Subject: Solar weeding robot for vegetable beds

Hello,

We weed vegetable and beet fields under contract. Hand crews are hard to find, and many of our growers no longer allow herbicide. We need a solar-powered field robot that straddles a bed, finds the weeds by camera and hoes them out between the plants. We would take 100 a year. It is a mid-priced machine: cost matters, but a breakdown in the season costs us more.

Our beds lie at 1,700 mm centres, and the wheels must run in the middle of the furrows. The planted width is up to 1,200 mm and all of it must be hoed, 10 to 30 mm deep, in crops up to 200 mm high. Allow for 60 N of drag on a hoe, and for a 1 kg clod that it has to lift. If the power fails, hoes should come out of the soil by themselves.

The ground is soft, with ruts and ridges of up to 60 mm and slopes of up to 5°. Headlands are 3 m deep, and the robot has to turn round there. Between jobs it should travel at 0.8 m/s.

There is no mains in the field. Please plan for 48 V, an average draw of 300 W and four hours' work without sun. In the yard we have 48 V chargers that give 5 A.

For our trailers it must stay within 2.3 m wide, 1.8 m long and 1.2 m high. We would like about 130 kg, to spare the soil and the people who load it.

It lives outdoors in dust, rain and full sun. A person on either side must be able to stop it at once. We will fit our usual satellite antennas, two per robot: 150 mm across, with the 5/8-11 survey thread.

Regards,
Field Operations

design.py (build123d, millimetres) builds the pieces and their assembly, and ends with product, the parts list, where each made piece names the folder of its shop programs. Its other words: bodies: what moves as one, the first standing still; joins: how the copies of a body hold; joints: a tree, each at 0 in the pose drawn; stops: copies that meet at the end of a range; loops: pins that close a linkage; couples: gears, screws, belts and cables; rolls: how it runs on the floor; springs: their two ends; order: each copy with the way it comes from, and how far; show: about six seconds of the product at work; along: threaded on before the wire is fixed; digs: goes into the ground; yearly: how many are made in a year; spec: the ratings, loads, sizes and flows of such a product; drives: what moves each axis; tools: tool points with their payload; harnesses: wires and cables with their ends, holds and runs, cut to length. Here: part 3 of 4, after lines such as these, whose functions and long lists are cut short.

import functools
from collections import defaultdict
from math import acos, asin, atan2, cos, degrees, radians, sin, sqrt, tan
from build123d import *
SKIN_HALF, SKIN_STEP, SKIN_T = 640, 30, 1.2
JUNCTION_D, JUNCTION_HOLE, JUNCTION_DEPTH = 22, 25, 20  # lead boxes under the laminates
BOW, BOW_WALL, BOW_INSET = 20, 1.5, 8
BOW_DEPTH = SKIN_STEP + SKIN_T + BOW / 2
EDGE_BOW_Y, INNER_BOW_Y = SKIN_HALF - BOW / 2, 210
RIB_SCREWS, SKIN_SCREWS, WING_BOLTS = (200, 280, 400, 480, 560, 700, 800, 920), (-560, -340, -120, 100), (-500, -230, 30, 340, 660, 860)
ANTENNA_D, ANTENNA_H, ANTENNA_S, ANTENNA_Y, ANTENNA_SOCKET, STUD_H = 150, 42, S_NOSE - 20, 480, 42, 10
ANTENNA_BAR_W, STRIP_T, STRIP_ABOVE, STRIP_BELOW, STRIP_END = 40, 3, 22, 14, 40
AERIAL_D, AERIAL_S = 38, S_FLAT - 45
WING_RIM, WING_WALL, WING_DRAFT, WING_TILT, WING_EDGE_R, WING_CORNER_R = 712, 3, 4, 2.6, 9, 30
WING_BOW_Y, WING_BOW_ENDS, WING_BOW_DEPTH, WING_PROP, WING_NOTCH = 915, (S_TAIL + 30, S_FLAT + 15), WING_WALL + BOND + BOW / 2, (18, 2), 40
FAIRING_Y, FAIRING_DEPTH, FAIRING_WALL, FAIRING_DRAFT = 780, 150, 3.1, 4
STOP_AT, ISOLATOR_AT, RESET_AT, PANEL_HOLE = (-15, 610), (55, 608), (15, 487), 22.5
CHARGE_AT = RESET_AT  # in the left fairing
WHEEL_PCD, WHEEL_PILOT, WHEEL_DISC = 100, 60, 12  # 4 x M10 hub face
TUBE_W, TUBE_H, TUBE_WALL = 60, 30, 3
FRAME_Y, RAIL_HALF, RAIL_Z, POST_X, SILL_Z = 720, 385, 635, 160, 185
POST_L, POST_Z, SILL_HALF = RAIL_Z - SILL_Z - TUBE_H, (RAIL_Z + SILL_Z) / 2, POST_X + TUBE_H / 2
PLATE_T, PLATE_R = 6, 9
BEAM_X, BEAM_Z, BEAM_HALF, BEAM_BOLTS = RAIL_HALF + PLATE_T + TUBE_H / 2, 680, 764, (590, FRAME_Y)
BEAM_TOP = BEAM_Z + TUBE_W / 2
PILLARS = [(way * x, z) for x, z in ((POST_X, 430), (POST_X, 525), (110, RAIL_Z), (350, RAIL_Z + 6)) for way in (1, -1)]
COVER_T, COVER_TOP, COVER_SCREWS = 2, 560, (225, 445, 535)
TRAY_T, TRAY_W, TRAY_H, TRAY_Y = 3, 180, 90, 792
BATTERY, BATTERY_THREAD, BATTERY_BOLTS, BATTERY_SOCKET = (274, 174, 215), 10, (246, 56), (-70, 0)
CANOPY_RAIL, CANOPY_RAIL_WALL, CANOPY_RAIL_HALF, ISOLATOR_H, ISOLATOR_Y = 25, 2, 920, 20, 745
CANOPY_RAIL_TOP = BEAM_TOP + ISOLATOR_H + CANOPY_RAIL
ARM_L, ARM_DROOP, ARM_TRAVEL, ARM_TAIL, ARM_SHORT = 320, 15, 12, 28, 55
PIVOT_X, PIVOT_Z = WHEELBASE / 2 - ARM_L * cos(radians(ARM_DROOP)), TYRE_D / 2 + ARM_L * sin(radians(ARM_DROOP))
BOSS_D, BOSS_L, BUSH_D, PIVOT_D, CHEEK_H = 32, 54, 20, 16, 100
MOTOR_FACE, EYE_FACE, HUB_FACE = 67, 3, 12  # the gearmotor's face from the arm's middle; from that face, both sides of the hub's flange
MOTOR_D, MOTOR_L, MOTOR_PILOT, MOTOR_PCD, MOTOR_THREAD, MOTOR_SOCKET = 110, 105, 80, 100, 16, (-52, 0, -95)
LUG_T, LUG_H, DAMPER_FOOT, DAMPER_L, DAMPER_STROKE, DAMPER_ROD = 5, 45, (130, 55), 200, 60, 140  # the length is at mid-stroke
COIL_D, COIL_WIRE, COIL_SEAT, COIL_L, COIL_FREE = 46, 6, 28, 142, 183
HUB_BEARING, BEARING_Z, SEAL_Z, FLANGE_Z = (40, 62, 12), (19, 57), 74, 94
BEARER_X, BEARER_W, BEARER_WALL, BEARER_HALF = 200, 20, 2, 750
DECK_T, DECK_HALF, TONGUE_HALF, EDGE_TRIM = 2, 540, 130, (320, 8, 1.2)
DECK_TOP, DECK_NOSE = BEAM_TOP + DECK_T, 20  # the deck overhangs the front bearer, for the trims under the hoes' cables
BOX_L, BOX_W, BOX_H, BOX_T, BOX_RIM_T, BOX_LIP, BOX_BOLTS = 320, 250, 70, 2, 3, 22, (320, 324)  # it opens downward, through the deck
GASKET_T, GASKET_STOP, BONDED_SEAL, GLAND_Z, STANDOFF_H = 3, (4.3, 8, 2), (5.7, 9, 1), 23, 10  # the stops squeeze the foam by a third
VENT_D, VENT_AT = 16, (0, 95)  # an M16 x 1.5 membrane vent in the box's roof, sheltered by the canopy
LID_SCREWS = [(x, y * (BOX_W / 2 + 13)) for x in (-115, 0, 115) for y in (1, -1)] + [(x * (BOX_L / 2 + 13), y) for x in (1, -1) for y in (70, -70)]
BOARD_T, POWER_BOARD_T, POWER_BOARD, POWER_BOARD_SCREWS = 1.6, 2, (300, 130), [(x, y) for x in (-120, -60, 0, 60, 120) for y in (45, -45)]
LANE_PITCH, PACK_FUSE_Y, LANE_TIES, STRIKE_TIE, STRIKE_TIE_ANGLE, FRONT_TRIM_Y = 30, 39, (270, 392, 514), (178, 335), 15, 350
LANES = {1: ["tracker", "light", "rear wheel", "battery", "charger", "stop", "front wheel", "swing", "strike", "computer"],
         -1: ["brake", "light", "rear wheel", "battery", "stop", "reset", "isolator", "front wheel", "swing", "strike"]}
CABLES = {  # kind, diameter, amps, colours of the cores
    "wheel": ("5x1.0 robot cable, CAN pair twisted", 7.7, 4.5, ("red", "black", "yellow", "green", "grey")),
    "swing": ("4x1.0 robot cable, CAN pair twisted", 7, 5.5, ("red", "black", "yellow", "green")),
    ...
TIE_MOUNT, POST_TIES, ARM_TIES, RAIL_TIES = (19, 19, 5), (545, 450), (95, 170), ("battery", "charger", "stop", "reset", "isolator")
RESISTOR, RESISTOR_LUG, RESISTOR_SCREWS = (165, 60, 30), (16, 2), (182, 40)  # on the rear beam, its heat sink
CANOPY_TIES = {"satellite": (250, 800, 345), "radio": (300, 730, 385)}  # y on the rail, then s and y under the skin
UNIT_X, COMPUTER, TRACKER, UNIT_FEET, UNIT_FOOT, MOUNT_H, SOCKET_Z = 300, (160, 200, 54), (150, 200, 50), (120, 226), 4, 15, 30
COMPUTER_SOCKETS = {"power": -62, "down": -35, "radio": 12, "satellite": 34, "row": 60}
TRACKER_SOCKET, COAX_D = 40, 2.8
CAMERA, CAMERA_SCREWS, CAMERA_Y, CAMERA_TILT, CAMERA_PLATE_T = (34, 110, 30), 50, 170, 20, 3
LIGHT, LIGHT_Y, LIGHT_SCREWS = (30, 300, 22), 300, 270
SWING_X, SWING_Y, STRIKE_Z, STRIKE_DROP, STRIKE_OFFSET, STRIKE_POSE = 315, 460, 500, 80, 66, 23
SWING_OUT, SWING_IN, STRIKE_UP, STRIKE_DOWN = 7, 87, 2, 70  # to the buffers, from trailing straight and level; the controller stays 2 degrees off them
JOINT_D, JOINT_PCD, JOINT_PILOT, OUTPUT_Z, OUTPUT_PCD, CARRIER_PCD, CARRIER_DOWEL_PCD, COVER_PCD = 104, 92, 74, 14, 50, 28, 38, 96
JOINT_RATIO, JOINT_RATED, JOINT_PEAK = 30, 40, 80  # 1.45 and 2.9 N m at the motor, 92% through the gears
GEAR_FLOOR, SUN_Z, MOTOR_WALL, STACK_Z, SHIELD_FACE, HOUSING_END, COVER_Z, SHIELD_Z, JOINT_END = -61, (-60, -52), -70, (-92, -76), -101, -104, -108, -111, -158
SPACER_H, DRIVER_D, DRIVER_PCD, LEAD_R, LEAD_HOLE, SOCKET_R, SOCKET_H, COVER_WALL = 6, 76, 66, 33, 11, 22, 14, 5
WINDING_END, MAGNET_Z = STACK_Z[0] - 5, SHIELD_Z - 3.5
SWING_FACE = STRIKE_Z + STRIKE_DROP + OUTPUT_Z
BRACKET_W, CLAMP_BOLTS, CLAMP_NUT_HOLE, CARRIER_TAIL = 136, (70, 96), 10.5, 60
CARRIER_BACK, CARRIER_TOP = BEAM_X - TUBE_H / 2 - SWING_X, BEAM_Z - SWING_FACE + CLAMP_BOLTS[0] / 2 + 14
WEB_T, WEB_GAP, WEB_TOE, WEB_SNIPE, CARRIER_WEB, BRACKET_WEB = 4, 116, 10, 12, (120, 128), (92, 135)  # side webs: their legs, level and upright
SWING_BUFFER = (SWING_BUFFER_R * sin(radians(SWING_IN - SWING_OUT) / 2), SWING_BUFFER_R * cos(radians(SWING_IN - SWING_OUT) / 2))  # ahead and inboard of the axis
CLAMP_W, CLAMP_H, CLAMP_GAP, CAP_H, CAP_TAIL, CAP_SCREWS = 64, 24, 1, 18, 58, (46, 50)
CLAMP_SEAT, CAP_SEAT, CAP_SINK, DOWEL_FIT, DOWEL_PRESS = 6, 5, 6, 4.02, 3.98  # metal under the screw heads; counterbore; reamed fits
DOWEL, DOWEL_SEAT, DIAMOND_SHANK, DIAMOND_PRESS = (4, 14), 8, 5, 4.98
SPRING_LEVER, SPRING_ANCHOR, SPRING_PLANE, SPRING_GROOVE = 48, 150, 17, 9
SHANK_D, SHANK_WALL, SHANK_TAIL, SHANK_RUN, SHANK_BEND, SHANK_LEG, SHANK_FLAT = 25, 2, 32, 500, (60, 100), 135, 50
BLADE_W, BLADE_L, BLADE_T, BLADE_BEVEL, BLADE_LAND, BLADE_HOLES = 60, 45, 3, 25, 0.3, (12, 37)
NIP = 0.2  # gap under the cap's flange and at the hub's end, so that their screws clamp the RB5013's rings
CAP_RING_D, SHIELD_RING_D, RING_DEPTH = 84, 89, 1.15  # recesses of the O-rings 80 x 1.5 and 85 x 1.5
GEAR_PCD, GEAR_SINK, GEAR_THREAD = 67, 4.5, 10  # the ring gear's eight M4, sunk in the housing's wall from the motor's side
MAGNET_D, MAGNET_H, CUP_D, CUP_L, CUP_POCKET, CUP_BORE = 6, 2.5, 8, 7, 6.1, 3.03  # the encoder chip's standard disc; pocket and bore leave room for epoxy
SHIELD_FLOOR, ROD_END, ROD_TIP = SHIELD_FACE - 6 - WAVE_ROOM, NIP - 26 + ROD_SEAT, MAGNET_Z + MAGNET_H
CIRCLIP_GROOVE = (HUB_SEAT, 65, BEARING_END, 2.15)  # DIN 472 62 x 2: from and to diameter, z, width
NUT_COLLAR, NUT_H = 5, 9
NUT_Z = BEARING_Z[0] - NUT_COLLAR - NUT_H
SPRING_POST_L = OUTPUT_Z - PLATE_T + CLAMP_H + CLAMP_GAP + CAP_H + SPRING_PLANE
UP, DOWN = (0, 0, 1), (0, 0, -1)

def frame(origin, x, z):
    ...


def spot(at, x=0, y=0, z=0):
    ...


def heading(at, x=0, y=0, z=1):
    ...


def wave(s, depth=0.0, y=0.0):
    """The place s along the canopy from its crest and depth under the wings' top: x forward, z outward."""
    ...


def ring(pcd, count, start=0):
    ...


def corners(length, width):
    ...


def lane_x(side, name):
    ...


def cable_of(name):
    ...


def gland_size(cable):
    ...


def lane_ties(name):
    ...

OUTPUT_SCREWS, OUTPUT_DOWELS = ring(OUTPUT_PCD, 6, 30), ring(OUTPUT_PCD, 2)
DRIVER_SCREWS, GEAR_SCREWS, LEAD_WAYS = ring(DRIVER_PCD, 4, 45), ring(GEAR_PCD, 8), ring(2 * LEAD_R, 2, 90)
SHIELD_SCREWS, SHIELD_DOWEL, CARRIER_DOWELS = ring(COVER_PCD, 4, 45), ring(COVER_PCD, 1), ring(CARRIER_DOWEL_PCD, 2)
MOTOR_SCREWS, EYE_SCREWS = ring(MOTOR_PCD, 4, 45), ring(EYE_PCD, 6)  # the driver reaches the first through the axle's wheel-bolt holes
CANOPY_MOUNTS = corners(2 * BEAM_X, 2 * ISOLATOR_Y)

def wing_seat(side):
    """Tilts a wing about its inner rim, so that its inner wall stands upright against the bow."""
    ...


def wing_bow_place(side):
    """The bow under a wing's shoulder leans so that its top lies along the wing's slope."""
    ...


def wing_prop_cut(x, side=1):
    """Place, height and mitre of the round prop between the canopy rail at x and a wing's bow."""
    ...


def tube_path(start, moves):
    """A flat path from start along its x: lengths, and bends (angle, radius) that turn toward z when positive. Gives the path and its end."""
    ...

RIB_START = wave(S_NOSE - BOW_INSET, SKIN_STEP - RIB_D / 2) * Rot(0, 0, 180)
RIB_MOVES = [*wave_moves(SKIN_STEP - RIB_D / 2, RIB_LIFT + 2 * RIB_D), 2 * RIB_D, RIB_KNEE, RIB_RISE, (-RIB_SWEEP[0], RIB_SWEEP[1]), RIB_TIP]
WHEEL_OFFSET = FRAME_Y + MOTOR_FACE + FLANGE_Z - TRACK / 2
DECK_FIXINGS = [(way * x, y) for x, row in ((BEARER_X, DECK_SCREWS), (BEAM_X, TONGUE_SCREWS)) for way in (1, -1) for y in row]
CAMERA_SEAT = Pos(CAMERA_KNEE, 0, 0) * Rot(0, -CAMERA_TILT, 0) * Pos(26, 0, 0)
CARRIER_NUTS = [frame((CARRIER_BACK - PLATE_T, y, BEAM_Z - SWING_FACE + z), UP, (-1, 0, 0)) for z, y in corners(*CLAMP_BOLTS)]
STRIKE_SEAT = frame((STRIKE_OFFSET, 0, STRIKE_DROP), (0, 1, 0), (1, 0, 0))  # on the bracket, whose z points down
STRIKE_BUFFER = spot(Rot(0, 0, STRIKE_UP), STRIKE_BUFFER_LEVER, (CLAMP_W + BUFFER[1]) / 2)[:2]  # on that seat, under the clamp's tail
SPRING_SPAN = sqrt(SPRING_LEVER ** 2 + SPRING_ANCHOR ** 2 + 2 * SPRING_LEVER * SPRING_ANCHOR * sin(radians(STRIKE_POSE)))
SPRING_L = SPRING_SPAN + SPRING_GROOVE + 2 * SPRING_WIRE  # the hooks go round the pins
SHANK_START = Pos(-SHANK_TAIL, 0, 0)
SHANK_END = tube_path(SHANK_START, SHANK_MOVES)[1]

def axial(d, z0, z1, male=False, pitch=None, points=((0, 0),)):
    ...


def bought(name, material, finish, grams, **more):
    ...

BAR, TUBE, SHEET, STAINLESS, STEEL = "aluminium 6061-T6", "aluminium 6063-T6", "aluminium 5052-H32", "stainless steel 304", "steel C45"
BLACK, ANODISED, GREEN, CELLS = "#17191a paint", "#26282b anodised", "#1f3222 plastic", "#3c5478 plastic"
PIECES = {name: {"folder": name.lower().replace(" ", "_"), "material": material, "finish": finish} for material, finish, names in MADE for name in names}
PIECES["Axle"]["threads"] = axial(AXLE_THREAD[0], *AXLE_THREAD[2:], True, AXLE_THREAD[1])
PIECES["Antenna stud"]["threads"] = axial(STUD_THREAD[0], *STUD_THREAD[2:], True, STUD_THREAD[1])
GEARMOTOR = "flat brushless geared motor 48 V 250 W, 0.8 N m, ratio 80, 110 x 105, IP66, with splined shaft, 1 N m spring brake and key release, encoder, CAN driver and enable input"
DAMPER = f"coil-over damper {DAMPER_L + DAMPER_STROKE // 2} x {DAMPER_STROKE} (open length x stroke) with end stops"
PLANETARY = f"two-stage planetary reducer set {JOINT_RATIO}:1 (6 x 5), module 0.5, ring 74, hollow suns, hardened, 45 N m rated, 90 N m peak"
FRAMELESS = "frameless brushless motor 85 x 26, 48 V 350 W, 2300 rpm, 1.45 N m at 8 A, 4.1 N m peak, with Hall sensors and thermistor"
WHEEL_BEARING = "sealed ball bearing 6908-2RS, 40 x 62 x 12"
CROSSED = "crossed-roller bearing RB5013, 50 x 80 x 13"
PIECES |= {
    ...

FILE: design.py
    **{f"Gland {d}": {"bought": "GLAND M16"} for _, d, *_ in CABLES.values() if gland_size(d) == 16},
    "Gland 13.7": bought("cable gland M20x1.5 for 10 to 14 mm", "PA6", "black plastic", 11, threads=axial(20, 0, -8, True, 1.5)),
    "Gland nut M20": bought("gland locknut M20x1.5", "PA6", "black plastic", 3, threads=axial(20, 0, 5, False, 1.5)),
    "Box vent": bought("pressure-equalising membrane vent M16x1.5 with O-ring, IP68, 0.5 l/min at 70 mbar", "PA6", "black plastic", 4, threads=axial(VENT_D, 0, -8, True, 1.5)),
    "Joint socket": bought("M12 power panel socket, L-coded, 4 pins 63 V 16 A, IP67, M16x1.5 with O-ring and leads", "brass C360", "nickel", 16, threads=axial(16, 0, -8, True, 1.5)),
    "Edge trim": bought("edge protection profile for 2 mm sheet, 320 long", "rubber EPDM", "black rubber", 10),
    "Tow eye": bought("eye nut DIN 582 M10", STAINLESS, "blackened steel", 90, threads=axial(10, 0, 12)),
    "Tie mount": bought("adhesive cable tie mount 19 x 19, outdoor grade", "PA6", "black plastic", 1),
    "Gland nut": bought("gland locknut M16x1.5", "PA6", "black plastic", 2, threads=axial(16, 0, 5, False, 1.5)),
    "Wheel": bought("spoked aluminium wheel 15 inch, 4 x 100, pilot 60", "aluminium A356", BLACK, 3440),
    "Tyre": bought("pneumatic lugged tyre 550 x 100", "rubber NR", "black rubber", 2400),
    "Gearmotor": bought(GEARMOTOR, BAR, BLACK, 3200, threads=axial(6, 0, -MOTOR_THREAD, points=MOTOR_SCREWS)),
    "Gearmotor shaft": bought(GEARMOTOR, STEEL, "steel", 330),
    "Shaft nut": bought("self-locking shaft nut KM8, M40x1.5", STEEL, "steel", 85, threads=axial(40, 0, NUT_H, False, 1.5)),
    "Circlip": bought("circlip DIN 472 62x2", "spring steel", "blackened steel", 11, flexible=True),
    "Hub seal": bought("double-lip shaft seal 45x62x8", "rubber NBR", "black rubber", 22),
    "Hub cap": bought("rubber-covered sealing cap 32x7", "rubber NBR", "black rubber", 8),
    "Hub ring": {"bought": "ORING 80x1.5"},
    "Hub bearing inner": bought(WHEEL_BEARING, "bearing steel 100Cr6", "steel", 45),
    "Hub bearing outer": bought(WHEEL_BEARING, "bearing steel 100Cr6", "steel", 67),
    "Pivot bush": bought("flanged polymer bush 16x20x23, bore E10 after pressing", "acetal (POM)", "grey plastic", 5),
    "Damper body": bought(DAMPER, BAR, ANODISED, 170),
    "Damper rod": bought(DAMPER, STAINLESS, "chrome", 110),
    "Stator": bought(FRAMELESS, "electrical steel M270-35A", "copper", 340),
    "Rotor": bought(FRAMELESS, STEEL, "steel", 110),
    "Ring gear": bought(PLANETARY, STEEL, "steel", 380, threads=axial(4, GEAR_FLOOR, GEAR_FLOOR + GEAR_THREAD, points=GEAR_SCREWS)),
    "Planet carrier": bought(PLANETARY, STEEL, "steel", 400, threads=axial(5, -26, -36, points=ring(CARRIER_PCD, 4, 45))),
    "Sun gear": bought(PLANETARY, STEEL, "steel", 4),
    "Output bearing inner": bought(CROSSED, "bearing steel 100Cr6", "steel", 110),
    "Output bearing outer": bought(CROSSED, "bearing steel 100Cr6", "steel", 160),
    "Rotor bearing inner": {"bought": "BEARING 6901"},
    "Rotor bearing outer": {"bought": "BEARING 6901"},
    "Output seal": bought("shaft seal 60x72x8", "rubber NBR", "black rubber", 16),
    "Cover ring": {"bought": "ORING 80x1.5"},
    "Shield ring": {"bought": "ORING 85x1.5"},
    "Encoder magnet": bought("diametric disc magnet 6x2.5, NdFeB N35H", STEEL, "nickel", 0.5),
    "Rod bush": bought("polymer sleeve bush 8x10x3, bore E10 after pressing", "acetal (POM)", "grey plastic", 0.12),
    "Lead bush": bought("flanged nylon cable bush 9x11x10", "PA6", "black plastic", 0.4),
    "Board spacer": bought("nylon spacer 3.2x6x6", "PA6", "white plastic", 0.2),
    "Dowel": {"bought": "ISO2338 4x14"},
    "Diamond pin": bought("diamond locating pin, tip 4 g6 x 6, shank 5 m6 x 8, hardened", "tool steel O1", "steel", 1.6),
    "Standoff": bought(f"blind self-clinching standoff M3 x {STANDOFF_H}", STAINLESS, "stainless steel", 1, threads=axial(3, STANDOFF_H, STANDOFF_H - 5)),
    "Gasket stop": bought("spacer 4.3x8x2", STAINLESS, "stainless steel", 0.6),
    "Bonded seal": bought("bonded sealing washer M5, 5.7x9x1, with NBR lip", STAINLESS, "stainless steel", 0.3),
    "Wave washer": bought("wave spring washer 20x23.8 for a 24 bearing, 30 N", "spring steel", "blackened steel", 0.3, flexible=True),
    "Cap ring": {"bought": "ORING 80x1.5"},
    "Shield dowel": {"bought": "ISO2338 3x10"},
    "Clinch nut": {"bought": "CLINCH M4"},
    "Clamp nut": bought("self-clinching nut M8 for a 10.5 hole", STAINLESS, "stainless steel", 4, threads=axial(8, -2.2, 5.5)),
    "Tapping screw": {"bought": "TAPPING 4.2x13"},
    "Washer M6": bought("large washer ISO 7093 M6", STAINLESS, "stainless steel", 3),
    "Washer M10": {"bought": "ISO7089 M10"},
    "Shoulder washer": bought("shouldered washer M6, 18 x 1.5, collar 8 x 3.1", STAINLESS, "blackened steel", 3),
}
STANDARDS = {"Screw": "ISO4762", "Button screw": "ISO7380", "Countersunk screw": "ISO10642", "Bolt": "ISO4017", "Locknut": "ISO7040"}

# ---------------------------------------------------------------- putting it together
PLACES, BODIES = defaultdict(list), {"frame": []}
JOINS, JOINTS, LOOPS, COUPLES, SPRINGS, STOPS, DRIVES, TOOLS, WHEELS, HARNESSES = ([] for _ in range(10))
FLIP = Rot(180, 0, 0)
SIDES = {1: "left", -1: "right"}
UNITS = {}  # the copy of each part that a cable reaches or is tied to


def put(piece, at, body="frame"):
    kind, _, size = piece.rpartition(" ")
    if kind in STANDARDS:
        PIECES[piece] = {"bought": f"{STANDARDS[kind]} {size}", "finish": "stainless steel"}
    PLACES[piece].append(at)
    name = f"{piece}-{len(PLACES[piece])}"
    BODIES.setdefault(body, []).append(name)
    return name


def place_of(name):
    piece, _, number = name.rpartition("-")
    return PLACES[piece][int(number) - 1]


class Bench:
    """The steps of one sub-assembly. Places and ways are given in its own frame."""

    def __init__(self, name=None, at=Pos(), body="frame"):
        self.name, self.at, self.body, self.steps = name, at, body, []

    def step(self, names, way, travel):
        self.steps.append({"put": names, "from": heading(self.at, *way), "travel": travel} if self.steps else {"put": names})
        return names

    def fit(self, piece, at=Pos(), way=UP, travel=80, body=None, **joins):
        """One copy, which comes from way; joins name what it is welded, pressed or glued to."""
        name = put(piece, self.at * at, body or self.body)
        JOINS.extend([name, other, how] for how, others in joins.items() for other in others)
        return self.step([name], way, travel)[0]

    def fasten(self, piece, places, body=None, travel=None):
        """Screws, nuts or washers, which all come along their own axis."""
        length = piece.rpartition("x")[2]
        names = [put(piece, self.at * at, body or self.body) for at in places]
        return self.step(names, heading(places[0]), travel or (int(length) + 2 if length.isdigit() else 16))

    def bearing(self, kind, at, way, travel, outer_body, inner_body):
        return self.step([put(f"{kind} outer", self.at * at, outer_body), put(f"{kind} inner", self.at * at, inner_body)], way, travel)

    def take(self, other, way, travel):
        self.steps.append({"group": other.name, "steps": other.steps})
        self.step(["@" + other.name], way, travel)


def on(points, z, turn=Pos(), at=Pos()):
    return [at * Pos(x, y, z) * turn for x, y in points]


def hinge(name, parent, at, **more):
    JOINTS.append({"name": name, "type": "hinge", "on": parent, "moves": name, "at": spot(at), "axis": heading(at), **more})


def side_frame(side):
    """The welded frame of one side, drawn on the left and turned round for the right."""
    b = Bench(f"{SIDES[side]} side", Rot(0, 0, 90 - 90 * side))
    sill = b.fit("Sill", Pos(0, FRAME_Y, SILL_Z))
    posts = {end: b.fit("Post", Pos(end * POST_X, FRAME_Y, POST_Z) * Rot(0, -90, 0), weld=[sill]) for end in (1, -1)}
    b.fit("Battery tray", Pos(0, TRAY_Y, SILL_Z + TUBE_H / 2), (0, 1, 0), weld=[sill, *posts.values()])
    rail = UNITS[side, "rail"] = b.fit("Top rail", Pos(0, FRAME_Y, RAIL_Z), weld=posts.values())
    for end, post in posts.items():
        UNITS[side, end * side, "post"] = post
        b.fit("Corner plate", Plane.YZ.offset(end * (RAIL_HALF + PLATE_T / 2) - PLATE_T / 2).location, (end, 0, 0), weld=[rail])
        for way in (1, -1):  # cheeks and lugs are welded with a pin or spacer bolted between them
            b.fit("Pivot cheek", frame((end * PIVOT_X, FRAME_Y + way * TUBE_W / 2, PIVOT_Z), (end, 0, 0), (0, way, 0)), (0, way, 0), weld=[post])
            b.fit("Damper lug", frame(damper_ends(end)[1] + Vector(0, way * TUBE_H / 2, 0), DOWN, (0, way, 0)), DOWN, weld=[rail])
    for x, z in PILLARS:
        b.fit("Pillar", frame((x, FRAME_Y + TUBE_W / 2, z), (1, 0, 0), (0, 1, 0)), (0, 1, 0), weld=[posts[x // POST_X] if abs(x) == POST_X else rail])
    floor = Pos(0, TRAY_Y, SILL_Z + TUBE_H / 2 + TRAY_T)
    UNITS[side, "battery"] = b.fit("Battery", floor * Rot(0, 0, 90 - 90 * side), (0, 1, 0), 260)
    b.fasten("Screw M6x12", on(corners(*BATTERY_BOLTS), -TRAY_T, FLIP, floor))
    for end in (1, -1):
        wheel_corner(b, side, end)
    return b


def arm_frame(end):
    """At the suspension pivot: x toward the axle, z outboard."""
    return frame((end * PIVOT_X, FRAME_Y, PIVOT_Z), (end * cos(radians(ARM_DROOP)), 0, -sin(radians(ARM_DROOP))), (0, 1, 0))


def damper_ends(end):
    foot, top_z = (arm_frame(end) * Pos(DAMPER_FOOT[0], -end * DAMPER_FOOT[1])).position, RAIL_Z - TUBE_H / 2 - LUG_H
    return foot, Vector(foot.X - end * sqrt(DAMPER_L ** 2 - (top_z - foot.Z) ** 2), FRAME_Y, top_z)


def wheel_hub(name, at, arm, wheel):
    """Hub and gearmotor, closed on the bench: the motor centres in the housing itself, and its spline floats in the axle."""
    b = Bench(f"{name} hub", at, arm)
    housing = b.fit("Hub housing")
    first = b.bearing("Hub bearing", Pos(0, 0, BEARING_Z[0]), UP, 80, arm, wheel)
    b.fit("Bearing spacer", Pos(0, 0, BEARING_Z[0] + HUB_BEARING[2]), body=wheel)
    second = b.bearing("Hub bearing", Pos(0, 0, BEARING_Z[1]), UP, 80, arm, wheel)
    b.fit("Circlip", Pos(0, 0, CIRCLIP_GROOVE[2]), snap=[housing])
    b.fit("Hub seal", Pos(0, 0, SEAL_Z), press=[housing])
    axle = b.fit("Axle", travel=140, body=wheel, press=[first[1], second[1]])
    JOINS.extend([outer, housing, "press"] for outer, _ in (first, second))
    b.fit("Nut spacer", Pos(0, 0, NUT_Z + NUT_H), DOWN, body=wheel)
    b.fit("Shaft nut", Pos(0, 0, NUT_Z), DOWN, body=wheel)
    b.fit("Hub cap", Pos(0, 0, FLANGE_Z + 5), body=wheel, press=[axle])
    b.fit("Hub ring", Pos(0, 0, RING_DEPTH / 2), DOWN)  # it keeps the spline's grease in
    UNITS[wheel, "motor"] = b.step([put("Gearmotor", at, arm), put("Gearmotor shaft", at, wheel)], DOWN, 50)
    b.fasten("Screw M6x25", on(MOTOR_SCREWS, HUB_FACE))
    return b

def wheel_corner(side_bench, side, end):
    name = f"{SIDES[side]} {'front' if end == side else 'rear'}"
    arm, wheel, tube, rod = (f"{name} {what}" for what in ("suspension", "wheel", "damper", "damper rod"))
    pivot, hub = arm_frame(end), Pos(ARM_L, 0, MOTOR_FACE)
    b = Bench(f"{name} arm", side_bench.at * pivot, arm)
    beam = UNITS[side, end * side, "arm"] = b.fit("Arm tube")
    boss = b.fit("Pivot boss", Pos(0, 0, -BOSS_L / 2), weld=[beam])
    collar = b.fit("Eye plate", Pos(ARM_L, 0, TUBE_H / 2), weld=[beam])
    b.fit("Eye ring", hub, weld=[beam, collar])
    for way in (1, -1):
        b.fit("Damper lug", frame((DAMPER_FOOT[0], -end * DAMPER_FOOT[1], way * TUBE_H / 2), (0, -end, 0), (0, 0, way)), (0, 0, way), weld=[beam])
    for turn in (Pos(), FLIP):
        b.fit("Pivot bush", turn * Pos(0, 0, BOSS_L / 2), heading(turn), press=[boss])
    b.fit("Pivot pin", Pos(0, 0, -TUBE_W / 2), body="frame")
    b.take(wheel_hub(name, b.at * hub, arm, wheel), UP, MOTOR_L + 20)
    b.fasten("Screw M6x20", on(EYE_SCREWS, HUB_FACE, at=hub))
    side_bench.take(b, heading(pivot, 1, 0, 0), 120)
    side_bench.fasten("Bolt M10x90", [pivot * FLIP * Pos(0, 0, TUBE_W / 2 + PLATE_T)])
    side_bench.fasten("Locknut M10", [pivot * Pos(0, 0, TUBE_W / 2 + PLATE_T)], travel=22)

    foot, top = damper_ends(end)
    along = (top - foot).normalized()
    strut = Bench(f"{name} strut", side_bench.at * frame(foot, Vector(0, 1, 0).cross(along), along))
    coil = put("Coil spring", strut.at * Pos(0, 0, COIL_SEAT), tube)
    # The damper stays closed: its slotted lower seat comes off to take the coil
    strut.fit("Damper body", body=tube)
    strut.step([coil], DOWN, 160)
    strut.fit("Damper rod", way=DOWN, travel=160, body=rod)
    side_bench.take(strut, (end, 0, 0), 80)
    for eye, body in ((foot, arm), (top, "frame")):
        pin = frame(eye, (1, 0, 0), (0, 1, 0))
        side_bench.fasten("Screw M8x50", [pin * FLIP * Pos(0, 0, TUBE_H / 2 + LUG_T)], body)
        side_bench.fasten("Locknut M8", [pin * Pos(0, 0, TUBE_H / 2 + LUG_T)], body)

    across = lambda at: frame(at, (1, 0, 0), (0, 1, 0))
    hinge(arm, "frame", frame(b.at.position, (1, 0, 0), (0, -end * side, 0)), range=[-ARM_TRAVEL, ARM_TRAVEL])  # moved by the ground; the stops are inside the damper
    hinge(wheel, arm, across(spot(b.at * hub, z=BEARING_Z[1])))
    hinge(tube, "frame", across(spot(strut.at, z=DAMPER_L)))
    JOINTS.append({"name": rod, "type": "slide", "on": tube, "moves": rod, "at": spot(strut.at, z=110), "axis": heading(strut.at)})
    LOOPS.append({"between": [rod, arm], "at": spot(strut.at), "axis": [0, 1, 0]})
    SPRINGS.append({"copy": coil, "from": [tube, spot(strut.at, z=COIL_SEAT + COIL_L)], "to": [rod, spot(strut.at, z=COIL_SEAT)]})
    DRIVES.append({"joint": wheel, "by": UNITS[wheel, "motor"], "rated": 50, "peak": 100, "speed": 188, "brake": True})
    WHEELS.append((wheel, b.at * hub * Pos(0, 0, FLANGE_Z - WHEEL_OFFSET)))


DRIVER_AT = Pos(0, 0, SHIELD_Z - SPACER_H) * FLIP


def joint_unit(name, at, output, fixed):
    """Motor, two-stage planetary set, output bearing, encoder and driver of one arm axis, closed on the bench."""
    b, rotor = Bench(f"{name} unit", at, fixed), f"{name} rotor"
    housing, turn = b.fit("Joint housing"), at.inverse() * output * Pos(0, 0, -OUTPUT_Z)
    b.fit("Ring gear", travel=60)
    b.fasten("Screw M4x12", on(GEAR_SCREWS, MOTOR_WALL + GEAR_SINK, FLIP), travel=60)
    b.fit("Shield dowel", Pos(*SHIELD_DOWEL[0], HOUSING_END - 3.5), DOWN, press=[housing])
    front = b.bearing("Rotor bearing", Pos(0, 0, MOTOR_WALL), DOWN, 70, fixed, rotor)
    stator = b.fit("Stator", way=DOWN, glue=[housing])
    spindle = Bench(f"{name} spindle", at, rotor)
    shaft = spindle.fit("Rotor shaft")
    magnets = spindle.fit("Rotor", Pos(0, 0, STACK_Z[0]), DOWN, glue=[shaft])
    rear = spindle.bearing("Rotor bearing", Pos(0, 0, SHIELD_FACE - 6), DOWN, 20, fixed, rotor)
    b.take(spindle, DOWN, 80)
    sun = b.fit("Sun gear", body=rotor, press=[shaft])  # while the shaft's rear end stands on the press's anvil
    end = Bench(f"{name} shield", at, fixed)
    shield = end.fit("Motor shield")
    for at_lead in on(LEAD_WAYS, SHIELD_Z):
        end.fit("Lead bush", at_lead, DOWN, 15, press=[shield])
    end.fit("Rod bush", press=[shield])
    end.fit("Wave washer", Pos(0, 0, SHIELD_FLOOR))
    end.fit("Shield ring", Pos(0, 0, HOUSING_END + RING_DEPTH / 2))
    b.take(end, DOWN, 40)
    carrier = b.fit("Planet carrier", turn, travel=60, body=name)
    outer, inner = b.bearing("Output bearing", Pos(0, 0, -26), UP, 40, fixed, name)
    flange = Bench(f"{name} output", at * turn, name)
    hub = flange.fit("Output hub", press=[inner])
    locates, clocks = on(CARRIER_DOWELS, NIP - 26 + DOWEL_SEAT, FLIP)  # the diamond pin's lands stand across the line between the two, and bear torque
    for piece, places in (("Dowel", on(OUTPUT_DOWELS, OUTPUT_Z - DOWEL_SEAT)), ("Dowel", [locates]), ("Diamond pin", [clocks])):
        JOINS.extend([pin, hub, "press"] for pin in flange.fasten(piece, places))
    rod = flange.fit("Encoder rod", way=DOWN, press=[hub])
    b.take(flange, UP, 120)
    b.fasten("Bonded seal", on(ring(CARRIER_PCD, 4, 45), 0, at=turn), name)
    b.fasten("Screw M5x35", on(ring(CARRIER_PCD, 4, 45), BONDED_SEAL[2], at=turn), name)
    b.fit("Cap ring", Pos(0, 0, -10 - RING_DEPTH / 2))
    cap = Bench(f"{name} cap", at, fixed)
    cap.fit("Output seal", Pos(0, 0, -10), DOWN, press=[cap.fit("Joint cap")])
    b.take(cap, UP, 50)
    b.fasten("Countersunk screw M4x16", on(ring(JOINT_PCD, 6, 30), -0.22))
    JOINS.extend([*pair, "press"] for pair in ((outer, housing), (front[0], housing), (front[1], shaft), (rear[1], shaft)))
    target = Bench(f"{name} magnet", at * Pos(0, 0, MAGNET_Z), name)
    cup = target.fit("Magnet cup", Pos(0, 0, CUP_L) * FLIP, glue=[rod])  # with epoxy; it goes on until the magnet meets the rod's end
    target.fit("Encoder magnet", way=DOWN, travel=15, glue=[cup])
    b.take(target, DOWN, 20)
    b.fasten("Board spacer", on(DRIVER_SCREWS, SHIELD_Z, FLIP))
    board = b.fit("Driver board", DRIVER_AT, DOWN)
    last = b.fasten("Screw M3x14", on(DRIVER_SCREWS, BOARD_T, at=DRIVER_AT))[-1]
    cover = Bench(f"{name} cover", at, fixed)
    cover.fit("Joint cover")
    cover.fit("Cover ring", Pos(0, 0, COVER_Z - RING_DEPTH / 2))
    inlet = cover.fit("Joint socket", Pos(-SOCKET_R, 0, JOINT_END) * FLIP, DOWN)
    b.take(cover, DOWN, 45)
    b.fasten("Screw M4x16", on(SHIELD_SCREWS, COVER_Z - COVER_WALL, FLIP), travel=75)  # through the dowelled shield's flange
    UNITS[name] = dict(stator=stator, board=board, at=at, last=last, magnets=magnets, inlet=inlet)
    hinge(rotor, fixed, at * Pos(0, 0, sum(STACK_Z) / 2))
    COUPLES.append({"follows": rotor, "drive": name, "ratio": JOINT_RATIO, "between": [sun, carrier], "unit": True})
    return b


def buffer(main, name, at, body):
    """A urethane sleeve on a headed pin, screwed to a plate from behind."""
    b = Bench(f"{name} buffer", at, body)
    b.fit("Buffer pin")
    soft = b.fit("Buffer", way=DOWN, travel=30)
    main.take(b, heading(at), 30)
    main.fasten("Screw M8x16", [at * FLIP * Pos(0, 0, PLATE_T)], body)
    return soft


def webbed(b, plate, web, at, x, z):
    """A bent plate with two side webs in its inside corner at x, z. They are welded from outside, with the plate bolted to a jig."""
    name = b.fit(plate, at)
    for way in (1, -1):
        b.fit(web, at * frame((x, way * (WEB_GAP + WEB_T) / 2 - WEB_T / 2, z), (-1, 0, 0), (0, 1, 0)), heading(at, 0, way, 0), weld=[name])
    return name


def hoe_arm(side):
    swing, strike = f"{SIDES[side]} swing", f"{SIDES[side]} strike"
    outboard = (0, side, 0)  # the shank lies outboard of the swing axis, so that it trails close along the side frame
    top = frame((SWING_X, side * SWING_Y, SWING_FACE), outboard, DOWN)
    bracket = top * Pos(0, 0, OUTPUT_Z)
    seat = bracket * STRIKE_SEAT
    unit = seat * Rot(0, 0, 90 - 90 * side)
    trail = (-cos(radians(STRIKE_POSE)), 0, -sin(radians(STRIKE_POSE)))
    root = frame(spot(seat, z=OUTPUT_Z), trail, outboard)
    b, shelf = Bench(f"{SIDES[side]} hoe"), Pos(top.position)
    carrier = webbed(b, "Arm carrier", "Carrier web", shelf, CARRIER_BACK - PLATE_T, 0)
    JOINS.extend([nut, carrier, "press"] for nut in b.fasten("Clamp nut", [shelf * at for at in CARRIER_NUTS]))
    swing_buffer = buffer(b, swing, shelf * Pos(SWING_BUFFER[0], -side * SWING_BUFFER[1], -PLATE_T) * FLIP, "frame")
    b.take(joint_unit(swing, top, bracket, "frame"), UP, 160)
    b.fasten("Screw M5x14", on(ring(JOINT_PCD, 6), PLATE_T, at=top))
    weldment = Bench(f"{swing} bracket", body=swing)
    knee = webbed(weldment, "Swing bracket", "Bracket web", bracket, STRIKE_OFFSET, PLATE_T)
    b.take(weldment, DOWN, 80)
    b.fasten("Screw M5x16", on(OUTPUT_SCREWS, PLATE_T, at=bracket), swing)
    anchor = seat * Pos(0, SPRING_ANCHOR, PLATE_T)
    b.fit("Spring post", anchor, outboard, body=swing)
    b.fasten("Screw M6x16", [anchor * FLIP * Pos(0, 0, PLATE_T)], swing)
    strike_buffer = buffer(b, strike, seat * Pos(side * STRIKE_BUFFER[0], STRIKE_BUFFER[1], PLATE_T), swing)
    b.take(joint_unit(strike, unit, root, swing), (0, -side, 0), 160)
    b.fasten("Screw M5x14", on(ring(JOINT_PCD, 6), PLATE_T, at=seat), swing)
    b.body = strike
    base = b.fit("Clamp base", root, outboard)
    b.fasten("Screw M5x16", on(OUTPUT_SCREWS, CLAMP_SEAT, at=root))
    stem = frame(spot(root, z=CLAMP_H + CLAMP_GAP / 2), trail, (trail[2], 0, -trail[0]))
    b.fit("Dowel", root * Pos(0, 0, 3), outboard, press=[base])
    shank = b.fit("Hoe shank", stem, outboard, clamp=[base])
    b.fit("Shank plug", stem * SHANK_START * Rot(0, -90, 0), heading(stem, -1, 0, 0), 45, press=[shank])
    outside = root * Pos(0, 0, CLAMP_H + CLAMP_GAP + CAP_H)
    cap = Bench(f"{strike} clamp", outside, strike)
    cap.fit("Clamp cap", FLIP, clamp=[shank])
    cap.fit("Spring pin", Pos(-SPRING_LEVER, 0, 0))
    cap.fasten("Screw M5x12", [Pos(-SPRING_LEVER, 0, -CAP_SEAT) * FLIP])
    b.take(cap, outboard, 40)
    b.fasten("Screw M5x25", on(corners(*CAP_SCREWS), -CAP_SINK, at=outside))
    tip = stem * SHANK_END * Pos(0, 0, SHANK_WALL)
    blade = b.fit("Hoe blade", tip, heading(tip))
    b.fasten("Button screw M6x16", on([(-back, 0) for back in BLADE_HOLES], BLADE_T, at=tip))
    b.fasten("Locknut M6", on([(-back, 0) for back in BLADE_HOLES], -2 * SHANK_WALL, FLIP, tip))
    low, high = Vector(spot(anchor, z=SPRING_POST_L)), Vector(spot(outside, -SPRING_LEVER, 0, SPRING_PLANE))
    pull = (high - low).normalized()
    hook = pull * (SPRING_L - SPRING_SPAN) / 2
    spring = b.fit("Return spring", frame(low - hook, Vector(0, 1, 0).cross(pull), pull), outboard, body=swing)
    SPRINGS.append({"copy": spring, "from": [swing, list(low - hook)], "to": [strike, list(high + hook)]})
    # The buffers keep a hoe off the frame; the two bands meet in the bed's middle, which the controller gives to one hoe at a time
    swing_range, top_end = sorted((side * SWING_OUT, -side * SWING_IN)), -STRIKE_POSE - STRIKE_UP
    hinge(swing, "frame", top, range=swing_range)
    hinge(strike, swing, frame(seat.position, (1, 0, 0), (0, -1, 0)), range=[top_end, STRIKE_DOWN - STRIKE_POSE])
    STOPS.extend({"joint": swing, "at": end, "between": [knee, swing_buffer]} for end in swing_range)
    STOPS.append({"joint": strike, "at": top_end, "between": [base, strike_buffer]})
    COUPLES[-1]["ratio"] *= -side  # the left unit faces the other way
    for joint, speed in ((swing, 300), (strike, 450)):
        DRIVES.append({"joint": joint, "by": [UNITS[joint]["stator"], UNITS[joint]["magnets"]], "rated": JOINT_RATED, "peak": JOINT_PEAK, "speed": speed, "brake": False})
    TOOLS.append({"on": blade, "at": spot(tip, BLADE_L), "payload_kg": 1})
    return b


def gland_place(side, name):
    return frame((lane_x(side, name), side * BOX_W / 2, DECK_TOP + BOX_H - GLAND_Z), UP, (0, side, 0))


def power_box():
    b = Bench("power box", Pos(0, 0, DECK_TOP + BOX_H) * Rot(0, 180, 0))
    box = b.fit("Power box")
    ends = [b.fit("Box end", frame((end * (BOX_L / 2 - BOX_T), 0, 0), (0, end, 0), (end, 0, 0)), (end, 0, 0), weld=[box]) for end in (1, -1)]
    rim = b.fit("Box rim", Pos(0, 0, BOX_H - BOX_RIM_T), weld=[box, *ends])
    JOINS.extend([name, box, "press"] for name in b.fasten("Standoff", on(POWER_BOARD_SCREWS, 0)))
    JOINS.extend([name, rim, "press"] for name in b.fasten("Clinch nut", on(LID_SCREWS, BOX_H - BOX_RIM_T, FLIP)))
    for side, names in LANES.items():
        for name in names:
            at, d = b.at.inverse() * gland_place(side, name), cable_of(name)[1]
            UNITS[side, name, "gland"] = b.fit(f"Gland {d}", at, (0, side, 0), 16)
            b.fasten("Gland nut" if gland_size(d) == 16 else "Gland nut M20", [at * FLIP * Pos(0, 0, BOX_T)])
    b.fit("Box vent", Pos(*VENT_AT) * FLIP, DOWN, 16)
    b.fasten("Gland nut", on([VENT_AT], BOX_T))
    b.fit("Power board", Pos(0, 0, STANDOFF_H))
    b.fasten("Screw M3x6", on(POWER_BOARD_SCREWS, STANDOFF_H + POWER_BOARD_T))
    return b


def camera(main, key, at, turn):
    b = Bench(f"{key} camera", at)
    b.fit("Camera bracket")
    UNITS[key, "camera"] = b.fit("Camera", CAMERA_SEAT * Pos(0, 0, CAMERA_PLATE_T) * Rot(0, 0, turn), heading(CAMERA_SEAT))
    pair = [(0, CAMERA_SCREWS / 2), (0, -CAMERA_SCREWS / 2)]
    b.fasten("Button screw M4x10", on(pair, 0, FLIP, CAMERA_SEAT))
    main.take(b, heading(at), 60)
    main.fasten("Tapping screw", on(pair, CAMERA_PLATE_T, at=at))


def tie_mounts(main, side):
    for end in (1, -1):
        places = [frame((end * (POST_X + TUBE_H / 2), side * (FRAME_Y - 15), z), DOWN, (end, 0, 0)) for z in POST_TIES]
        UNITS[side, end, "ties"] = [main.fit("Tie mount", at, (end, 0, 0), 20, glue=[UNITS[side, end, "post"]]) for at in places]
    for lane in RAIL_TIES:
        if lane in LANES[side]:
            at = frame((lane_x(side, lane), side * FRAME_Y, RAIL_Z - TUBE_H / 2), (0, side, 0), DOWN)
            UNITS[side, lane, "tie"] = main.fit("Tie mount", at, DOWN, 20, glue=[UNITS[side, "rail"]])


def fairing(main, side):
    rim = frame((0, side * FAIRING_Y, 0), (-side, 0, 0), (0, side, 0))
    b, inside = Bench(f"{SIDES[side]} fairing", rim), FAIRING_DEPTH - FAIRING_WALL
    b.fit("Side fairing")
    UNITS[side, "stop"] = b.fit("Stop button", Pos(*STOP_AT, FAIRING_DEPTH))
    b.fasten("Panel nut", on([STOP_AT], inside, FLIP), travel=60)
    if "isolator" in LANES[side]:
        b.fit("Isolator switch", Pos(*ISOLATOR_AT, FAIRING_DEPTH), DOWN)
        b.fasten("Panel nut", on([ISOLATOR_AT], FAIRING_DEPTH), travel=40)
        b.fit("Reset button", Pos(*RESET_AT, FAIRING_DEPTH))
        b.fasten("Panel nut", on([RESET_AT], inside, FLIP), travel=60)
    else:
        b.fasten("Blanking plug", on([ISOLATOR_AT], FAIRING_DEPTH))
        b.fasten("Panel nut", on([ISOLATOR_AT], inside, FLIP))
        b.fit("Charge socket", Pos(*CHARGE_AT, FAIRING_DEPTH))
        b.fasten("Panel nut", on([CHARGE_AT], inside, FLIP), travel=60)
    main.take(b, (0, side, 0), 200)
    main.fasten("Shoulder washer", on(PILLARS, FAIRING_DEPTH, at=rim))
    return main.fasten("Button screw M6x16", on(PILLARS, FAIRING_DEPTH + 1.5, at=rim))[-1]


def canopy():
    b, bows, props = Bench("canopy"), {}, defaultdict(list)
    rows = (EDGE_BOW_Y, INNER_BOW_Y, -INNER_BOW_Y, -EDGE_BOW_Y)
    rail_at = lambda x: Pos(x, 0, CANOPY_RAIL_TOP - CANOPY_RAIL / 2) * Rot(0, 0, 90)
    front = b.fit("Canopy rail", rail_at(BEAM_X))
    for y in rows:
        foot = b.fit("Front prop", Pos(BEAM_X, y, CANOPY_RAIL_TOP), weld=[front])
        bows[y] = b.fit("Edge bow" if abs(y) == EDGE_BOW_Y else "Inner bow", Pos(0, y, 0), weld=[foot])
        props[y] = b.fit("Rear prop", Pos(-BEAM_X, y, CANOPY_RAIL_TOP), DOWN, weld=[bows[y]])
    for side in SIDES:
        foot = b.fit("Front wing prop", wing_prop_cut(BEAM_X, side)[0], weld=[front])
        UNITS[side, "wing bow"] = b.fit("Wing bow", wing_bow_place(side), weld=[foot])
        props[side * WING_BOW_Y] = b.fit("Rear wing prop", wing_prop_cut(-BEAM_X, side)[0], DOWN, weld=[UNITS[side, "wing bow"]])
    b.fit("Canopy rail", rail_at(-BEAM_X), DOWN, weld=props.values())
    for side in SIDES:
        middle = wave(ANTENNA_S, SKIN_STEP + SKIN_T + PLATE_T / 2, side * ANTENNA_Y) * Rot(90 - 90 * side, 0, 0)
        b.fit("Antenna bar", middle * Pos(0, 0, -PLATE_T / 2), weld=[bows[side * INNER_BOW_Y], bows[side * EDGE_BOW_Y]])
    b.fasten("Screw M8x10", on(CANOPY_MOUNTS, BEAM_TOP + ISOLATOR_H + CANOPY_RAIL_WALL), travel=40)
    b.step([put("Canopy mount", at) for at in on(CANOPY_MOUNTS, BEAM_TOP)], DOWN, 20)
    skin = b.fit("Canopy skin", glue=[bows[INNER_BOW_Y], bows[-INNER_BOW_Y]])
    b.fit("Centre laminate", glue=[skin])
    for side, word in SIDES.items():
        y = side * EDGE_BOW_Y
        for s in SKIN_SCREWS:
            b.fasten("Tapping screw", [wave(s, SKIN_STEP, y)])
        rib = b.fit("Rib", Pos(0, y, 0))
        for s in RIB_SCREWS:
            b.fasten("Tapping screw", [wave(s, SKIN_STEP + SKIN_T + BOW_WALL, y) * FLIP], travel=35)
        for end in (RIB_START * Rot(0, -90, 0), tube_path(RIB_START, RIB_MOVES)[1] * Rot(0, 90, 0)):
            b.fit("Rib plug", Pos(0, y, 0) * end, heading(end), 20, press=[rib])
        wing = Bench(f"{word} wing", wing_seat(side))
        shell = wing.fit(f"{word.title()} wing", glue=[UNITS[side, "wing bow"]])  # on a bead of elastic polyurethane
        UNITS[side, "laminate"] = wing.fit(f"{word.title()} laminate", glue=[shell])
        strip = put("Wing strip", Plane.XZ.offset(-side * (SKIN_HALF + WING_WALL + STRIP_T / 2) - STRIP_T / 2).location)
        wing.steps.append({"put": [strip], "path": [[0, side * 12, 0], [0, 0, -260]]})
        JOINS.append([strip, shell, "glue"])
        b.take(wing, UP, 260)
        bolts = [frame(spot(wave(s, BOW_DEPTH, side * SKIN_HALF)), (1, 0, 0), (0, side, 0)) for s in WING_BOLTS]
        b.steps.append({"put": [put("Bow sleeve", at * Pos(0, 0, -BOW)) for at in bolts], "path": [[0, -side * 30, 0], [-32, 0, -240]]})
        b.steps.append({"put": [put("Button screw M6x40", at * Pos(0, 0, WING_WALL + STRIP_T)) for at in bolts], "path": [[0, side * 42, 0], [-32, 0, -240]]})
        for piece, depth in (("Washer M6", BOW), ("Locknut M6", BOW + 1.6)):
            b.steps.append({"put": [put(piece, at * FLIP * Pos(0, 0, depth)) for at in bolts], "path": [[0, -side * 16, 0], [-32, 0, -240]]})
        foot, dome = wave(ANTENNA_S, SKIN_STEP, side * ANTENNA_Y), wave(AERIAL_S, SKIN_STEP - 0.05, side * ANTENNA_Y)
        puck = Bench(f"{word} antenna", foot)
        puck.fit("Antenna stud")
        UNITS[side, "satellite"] = puck.fit("Antenna", Pos(0, 0, STUD_H))
        b.take(puck, heading(foot), 40)
        b.fasten("Button screw M6x16", [foot * FLIP * Pos(0, 0, SKIN_T + PLATE_T)])
        UNITS[side, "radio"] = b.fit("Aerial", dome, heading(dome))
        b.fasten("Gland nut", [dome * FLIP * Pos(0, 0, SKIN_T + 0.05)])
        for port, (on_rail, s, across) in CANOPY_TIES.items():
            under = wave(s, SKIN_STEP + SKIN_T, side * across) * Rot(0, 0, side * 45) * FLIP
            UNITS[side, port, "ties"] = [b.fit("Tie mount", Pos(BEAM_X, side * on_rail, CANOPY_RAIL_TOP), (-1, 0, 0), 40, glue=[front]), b.fit("Tie mount", under, DOWN, glue=[skin])]
    return b


def rover():
    b = Bench()
    b.steps = side_frame(1).steps
    for end in (1, -1):
        beam = Bench(f"{'front' if end > 0 else 'rear'} beam", frame((end * BEAM_X, 0, BEAM_Z), (0, end, 0), (end, 0, 0)))
        UNITS[end, "beam"] = beam.fit("Cross beam")
        beam.fasten("Beam sleeve", on([(way * y, 0) for y in BEAM_BOLTS for way in (1, -1)], TUBE_WALL - TUBE_H / 2), travel=35)
        b.take(beam, (end, 0, 0), 60)
    for side in SIDES:
        if side < 0:
            b.take(side_frame(side), (0, side, 0), 300)
        for end in (1, -1):
            bolts = [frame((end * (BEAM_X + TUBE_H / 2), side * y, BEAM_Z), (0, 1, 0), (end, 0, 0)) for y in BEAM_BOLTS]
            b.fasten("Washer M10", bolts)
            inner, outer = bolts
            b.fasten("Bolt M10x55", [outer * Pos(0, 0, 2)])
            b.fasten("Locknut M10", [outer * FLIP * Pos(0, 0, TUBE_H + PLATE_T)], travel=22)
            b.fasten("Bolt M10x50", [inner * FLIP * Pos(0, 0, TUBE_H + PLATE_T)])
            b.fasten("Tow eye", [inner * Pos(0, 0, 2)])
    b.fasten("Rail sleeve", on(corners(2 * BEARER_X, 2 * FRAME_Y), RAIL_Z + TUBE_WALL - TUBE_H / 2), travel=35)
    for end in (1, -1):
        b.fit("Deck bearer", frame((end * BEARER_X, 0, BEAM_Z), (0, 1, 0), (1, 0, 0)))
    b.fasten("Screw M6x45", on(corners(2 * BEARER_X, 2 * FRAME_Y), BEAM_TOP - TUBE_W + BEARER_WALL), travel=110)
    b.fasten("Locknut M6", on(corners(2 * BEARER_X, 2 * FRAME_Y), RAIL_Z - TUBE_H / 2, FLIP))
    deck = b.fit("Deck", Pos(0, 0, BEAM_TOP))
    for side in SIDES:
        b.fit("Edge trim", Rot(0, 0, 90 - 90 * side) * Pos(0, DECK_HALF, DECK_TOP - DECK_T / 2), (0, side, 0), 20, glue=[deck])
        b.fit("Edge trim", Pos(BEARER_X + BEARER_W / 2 + DECK_NOSE, side * FRONT_TRIM_Y, DECK_TOP - DECK_T / 2) * Rot(0, 0, -90), (1, 0, 0), 20, glue=[deck])
    b.fasten("Tapping screw", on(DECK_FIXINGS, DECK_TOP))
    b.take(power_box(), UP, 60)
    front, rear, feet = Pos(UNIT_X, 0, DECK_TOP), Pos(-UNIT_X, 0, DECK_TOP), corners(*UNIT_FEET)
    b.fit("Tracker", rear)
    b.fasten("Screw M5x16", on(feet, UNIT_FOOT, at=rear))
    b.fasten("Screw M5x14", on(corners(*BOX_BOLTS), DECK_TOP + BOX_RIM_T))
    b.fasten("Computer mount", on(feet, 0, at=front))
    b.fasten("Locknut M5", on(corners(*BOX_BOLTS), BEAM_TOP, FLIP) + on(feet, -DECK_T, FLIP, rear) + on(feet, -DECK_T, FLIP, front))
    b.fit("Computer", front * Pos(0, 0, MOUNT_H))
    b.fasten("Locknut M5", on(feet, MOUNT_H + UNIT_FOOT, at=front))
    tail = frame((-BEAM_X - TUBE_H / 2, 0, BEAM_Z), (0, -1, 0), (-1, 0, 0))
    b.fit("Brake resistor", tail, (-1, 0, 0))
    b.fasten("Tapping screw", on(corners(*RESISTOR_SCREWS), RESISTOR_LUG[1], at=tail))
    camera(b, "row", frame((BEAM_X + TUBE_H / 2, 0, BEAM_Z), UP, (1, 0, 0)), 0)
    for side in SIDES:
        camera(b, SIDES[side], frame((BEARER_X, side * CAMERA_Y, BEAM_TOP - TUBE_W), (1, 0, 0), DOWN), 90 + 90 * side)
        lamp = frame((-BEARER_X, side * LIGHT_Y, BEAM_TOP - TUBE_W), (-side, 0, 0), DOWN)
        UNITS[side, "light"] = b.fit("Light", lamp, DOWN)
        b.fasten("Tapping screw", on([(0, LIGHT_SCREWS / 2), (0, -LIGHT_SCREWS / 2)], 3, at=lamp), travel=40)
        b.take(hoe_arm(side), DOWN, 130)
        plate = frame((BEAM_X + TUBE_H / 2, side * SWING_Y, BEAM_Z), UP, (1, 0, 0))
        b.fit("Clamp plate", plate, (1, 0, 0))
        b.fasten("Screw M8x50", on(corners(*CLAMP_BOLTS), PLATE_T, at=plate))
        tie_mounts(b, side)
    UNITS["wired"] = [fairing(b, side) for side in SIDES][-1]  # the chassis cables are laid here
    mouth = Pos(0, 0, DECK_TOP) * FLIP  # fuses and terminals are reached from the tunnel, with the canopy on
    b.fit("Lid gasket", mouth, DOWN)
    b.fasten("Gasket stop", on(LID_SCREWS, 0, at=mouth))
    b.fit("Box lid", mouth * Pos(0, 0, GASKET_STOP[2]), DOWN)
    b.fasten("Button screw M4x10", on(LID_SCREWS, GASKET_STOP[2] + BOX_T, at=mouth))
    for side in SIDES:
        wall = frame((0, side * (FRAME_Y - TUBE_W / 2), 0), (side, 0, 0), (0, -side, 0))
        b.fit("Inner cover", wall, (0, -side, 0))
        b.fasten("Tapping screw", on([(x, z) for x in (POST_X, -POST_X) for z in COVER_SCREWS], COVER_T, at=wall))
    for name, at in WHEELS:
        wheel = Bench(f"{name} and tyre", at, name)
        UNITS[name] = wheel.fit("Tyre", travel=110, press=[wheel.fit("Wheel")])  # levered over the rim's flanges and seated by its air
        b.take(wheel, heading(at), 160)
        b.fasten("Washer M10", on(ring(WHEEL_PCD, 4, 45), WHEEL_OFFSET + WHEEL_DISC, at=at), name)
        b.fasten("Bolt M10x25", on(ring(WHEEL_PCD, 4, 45), WHEEL_OFFSET + WHEEL_DISC + 2, at=at), name)
    b.take(canopy(), UP, 200)
    for side in SIDES:
        nuts = on([(x, y) for x, y in CANOPY_MOUNTS if y * side > 0], BEAM_TOP - TUBE_WALL, FLIP)
        b.steps.append({"put": [put("Locknut M8", at) for at in nuts], "path": [[0, 0, -80], [0, -side * 150, 0]]})
    return b.steps


ORDER = rover()

# ---------------------------------------------------------------- wiring
# Rails, all on the power board:
#   Sources  two 48 V packs (18 A each, 20 A fuses) and the tracker (8 A from the three laminates, 10 A fuse), each through a pole of its own of the isolator.
#            A pack limits its current until it is level with the other, and its pins are dead without the plug; the cables have shrouded sockets.
#   SYS      48 V, 36 A behind the isolator: the computer (1 A, through a load switch), the 12 V converter (0.9 A), the drive relays and the charge socket (5 A, 7.5 A fuse)
#   DRV      48 V, 34 A behind two 50 A relays in series: four gearmotors (4.5 A rated, 10 A peak, 10 A fuses) and four arm units (strike 8 A and swing 5.5 A
#            at rated torque and speed, 10 A fuses, 16 A sockets; 8 and 16 A in their phases). All eight at their ratings take 45 A, for the 0.3 s of a stroke.
#            A chopper holds it at 56.5 V with the brake resistor (570 W, 200 W without end), and empties it after a stop.
#   +12V     3 A: the lights (0.7 A each), and behind a 1 A fuse and the resistor's thermostat the relay coils and the reset button
# The isolator is for service, and stays on in the field. Packs and tracker report charge and current over CAN. At night, and below 15% of charge, the power board's
# controller switches drives, lights and computer off, which leaves under 1 W; it wakes the computer at 30%, or at the reset button.
# Stop channel A switches the plus of one relay and the wheels' ENABLE, channel B the ground of the other and of the precharge relay: a short between them blows the fuse.
# Each drive takes power and CAN through one cable. A gearmotor's own driver works its brake and encoder; without ENABLE or DRV its torque is off and its brake shut.
# An arm unit's driver board carries its encoder; it takes its supply by an XT30, the stator's phases by an MR30, and CAN, Halls and thermistor by small plugs.
# The computer feeds cameras, antennas and aerials through their coaxial leads.
ARM_NETS, PHASES, HALLS = ["+48V", "GND", "CANH", "CANL"], ["U", "V", "W"], ["+3V3", "GND", "HALL1", "HALL2", "HALL3", "TEMP"]
M8_SUPPLY = (1, 3)  # plus and minus of a three-pole M8 plug, IEC 61076-2-104
PHASE_PLUG, HALL_PLUG = (-11.5, 20), (2, -20)  # on the driver board
# Free lengths between the ends and holds of each cable
LANE = (68, 148, 123, 123)
FREE_LENGTHS = {
    "front wheel": (*LANE, 320, 96, 205, 76, 53), "rear wheel": (*LANE, 305, 96, 205, 76, 53),
    "battery": (66, *LANE[1:], 245, 160), "stop": (*LANE, 248, 130), "reset": (*LANE, 248, 195), "isolator": (66, *LANE[1:], 250, 97), "light": (*LANE, 265),
    "charger": (*LANE, 248, 190), "brake": (*LANE[:2], 490, 111, 125), "tracker": (68, 255), "computer": (68, 210),
    "left swing": (*LANE[:3], 290), "right swing": (*LANE[:3], 255), "left strike": (*LANE[:2], 110, 400), "right strike": (*LANE[:2], 87, 400),
    "phases": (65,), "Halls": (55,), "inlet": (74,), "CAN": (92,),
    "camera": (260,), "row camera": (270,), "antenna": (168, 210, 205), "aerial": (228, 148, 175), "laminate": (430, 202, 190), "centre laminate": (265,),
}


def terminal(side, lane):
    """The reference of a lane's terminal block on the power board, and the nets on its pins."""
    ref, fused = f"J{LANES[side].index(lane) + (1 if side > 0 else 11)}", f"{SIDES[side]} {lane}".upper().replace(" ", "_")
    nets = {"stop": ["STOP_A0", "STOP_A1", "GND", "STOP_B1"] if side > 0 else ["STOP_A1", "STOP_A2", "STOP_B1", "STOP_B2"], "reset": ["STOP_A0", "BUTTON"],
            "isolator": ["SYS", "SYS", "SYS", "PACK_L", "SOLAR", "PACK_R"], "light": ["+12V", "LAMPS"], "charger": [fused, "GND"], "brake": [fused, "CHOP", "GUARD", "STOP_A0"],
            "wheel": [fused, *ARM_NETS[1:], "ENABLE"]}
    return ref, nets.get(lane.split()[-1], [fused, *ARM_NETS[1:]])


def socket(copy, by, at, out, **more):
    """A cable's end on a bought unit, given in that unit's own coordinates."""
    return {"on": copy, "by": by, "at": spot(place_of(copy), *at), "out": heading(place_of(copy), *out), **more}


def tie(copy, at, along):
    return {"tie": copy, "at": list(at), "along": list(along)}


def on_mount(mount, d):
    return tie(mount, spot(place_of(mount), z=TIE_MOUNT[2] + d / 2 + 0.3), heading(place_of(mount), 1, 0, 0))


def harness(name, a, way, b, after=None, **conductors):
    """One run from end a to end b; way lists its holds and the points that the fitter leads it through."""
    kind = name.removeprefix("left ").removeprefix("right ")
    lengths, holds = iter(FREE_LENGTHS.get(name) or FREE_LENGTHS.get(kind) or FREE_LENGTHS[kind.split()[-1]]), {}
    run = ["a", next(lengths)]
    for item in way:
        if isinstance(item, dict):
            holds[f"h{len(holds) + 1}"] = item
            run += [f"h{len(holds)}", next(lengths)]
        else:
            run.append(list(item))
    HARNESSES.append({"name": name, "ends": {"a": a, "b": b}, "holds": holds, "runs": [[*run, "b"]], **conductors, **({"after": after} if after else {})})


def box_cable(side, lane, way, end, far_nets=None, far_pins=None):
    """From a terminal block through its gland, along its lane on the deck, and on by way."""
    kind, d, amps, colours = cable_of(lane)
    (ref, nets), out = terminal(side, lane), (0, side, 0)
    gland = {"by": UNITS[side, lane, "gland"], "at": spot(gland_place(side, lane), z=10), "along": out}
    ties = [tie("Deck-1", (lane_x(side, lane), side * y, DECK_TOP + d / 2 + 0.3), out) for y in lane_ties(lane)]
    cores = [[net if net == far else f"{net}>{far}", str(k + 1), str(far_pins[k] if far_pins else k + 1), colours[k], amps if k < 2 or lane in ("stop", "isolator") else 0.1] for k, (net, far) in enumerate(zip(nets, far_nets or nets))]
    harness(f"{SIDES[side]} {lane}", {"board": "Power board-1", "ref": ref, "out": out}, [gland, *ties, *way], end, UNITS["wired"],
            cables=[{"kind": kind, "d": d, "from": "a", "to": "b", "cores": cores}])


def coax(name, side, port, way, end, after=None):
    start = socket("Computer-1", "SMA", (COMPUTER_SOCKETS[port], side * (COMPUTER[1] / 2 + 8), SOCKET_Z), (0, side, 0), keyed="coloured boot")
    harness(name, start, way, end, after, cables=[{"kind": "RG174 coax", "d": COAX_D, "from": "a", "to": "b", "amps": 0.2}])

def camera_socket(key):
    return socket(UNITS[key, "camera"], "SMA", (0, CAMERA[1] / 2 + 8, CAMERA[2] / 2), (0, 1, 0))


def tracker_socket(x, side, pins=2):
    return socket("Tracker-1", f"M12 power {pins}", (x, side * (TRACKER[1] / 2 + 8), SOCKET_Z), (0, side, 0), keyed="coloured boot")


def solar_lead(name, laminate, at, way, end):
    kind, d, amps, colours = CABLES["laminate"]
    cores = [[f"{name} {pole}", str(k + 1), str(k + 1), colours[k], amps] for k, pole in enumerate(("plus", "minus"))]
    harness(name, {"on": laminate, "by": "mould", "at": spot(at, z=-JUNCTION_DEPTH), "out": heading(at, *DOWN)}, way, end, cables=[{"kind": kind, "d": d, "from": "a", "to": "b", "cores": cores}])


def motor_leads(name):
    unit, cores = UNITS[name], lambda nets, size, amps, colours: [[net, f"a.{k + 1}", f"b.{k + 1}", f"{size} {colours[k]}", 0.1 if "CAN" in net else amps] for k, net in enumerate(nets)]
    for what, ref, way, nets, size, amps, colours in (("phases", "J2", -1, PHASES, "AWG18 silicone", 8, ("yellow", "green", "blue")),
                                                      ("Halls", "J3", 1, HALLS, "AWG28 silicone", 0.02, ("red", "black", "yellow", "green", "blue", "white"))):
        lead = socket(unit["stator"], "lead", (0, way * LEAD_R, WINDING_END), DOWN, row=heading(unit["at"], 1, 0, 0), pitch=6 / (len(nets) - 1))
        harness(f"{name} {what}", lead, [spot(unit["at"], 0, way * LEAD_R, SHIELD_Z - back) for back in (3, 19)], {"board": unit["board"], "ref": ref, "fitted_in_place": True}, unit["last"],
                wires=cores(nets, size, amps, colours))
    _, _, amps, colours = cable_of(name)
    for what, ref, x, pitch, pins, size in (("inlet", "J1", 2.5, 4, (1, 0), "AWG16 silicone"), ("CAN", "J4", -3.5, 2, (2, 3), "AWG24 silicone")):
        lead = socket(unit["inlet"], "lead", (x, 0, -8), DOWN, row=heading(unit["at"], 0, -1, 0), pitch=pitch)
        harness(f"{name} {what}", lead, [], {"board": unit["board"], "ref": ref}, unit["last"], wires=cores([ARM_NETS[k] for k in pins], size, amps, [colours[k] for k in pins]))
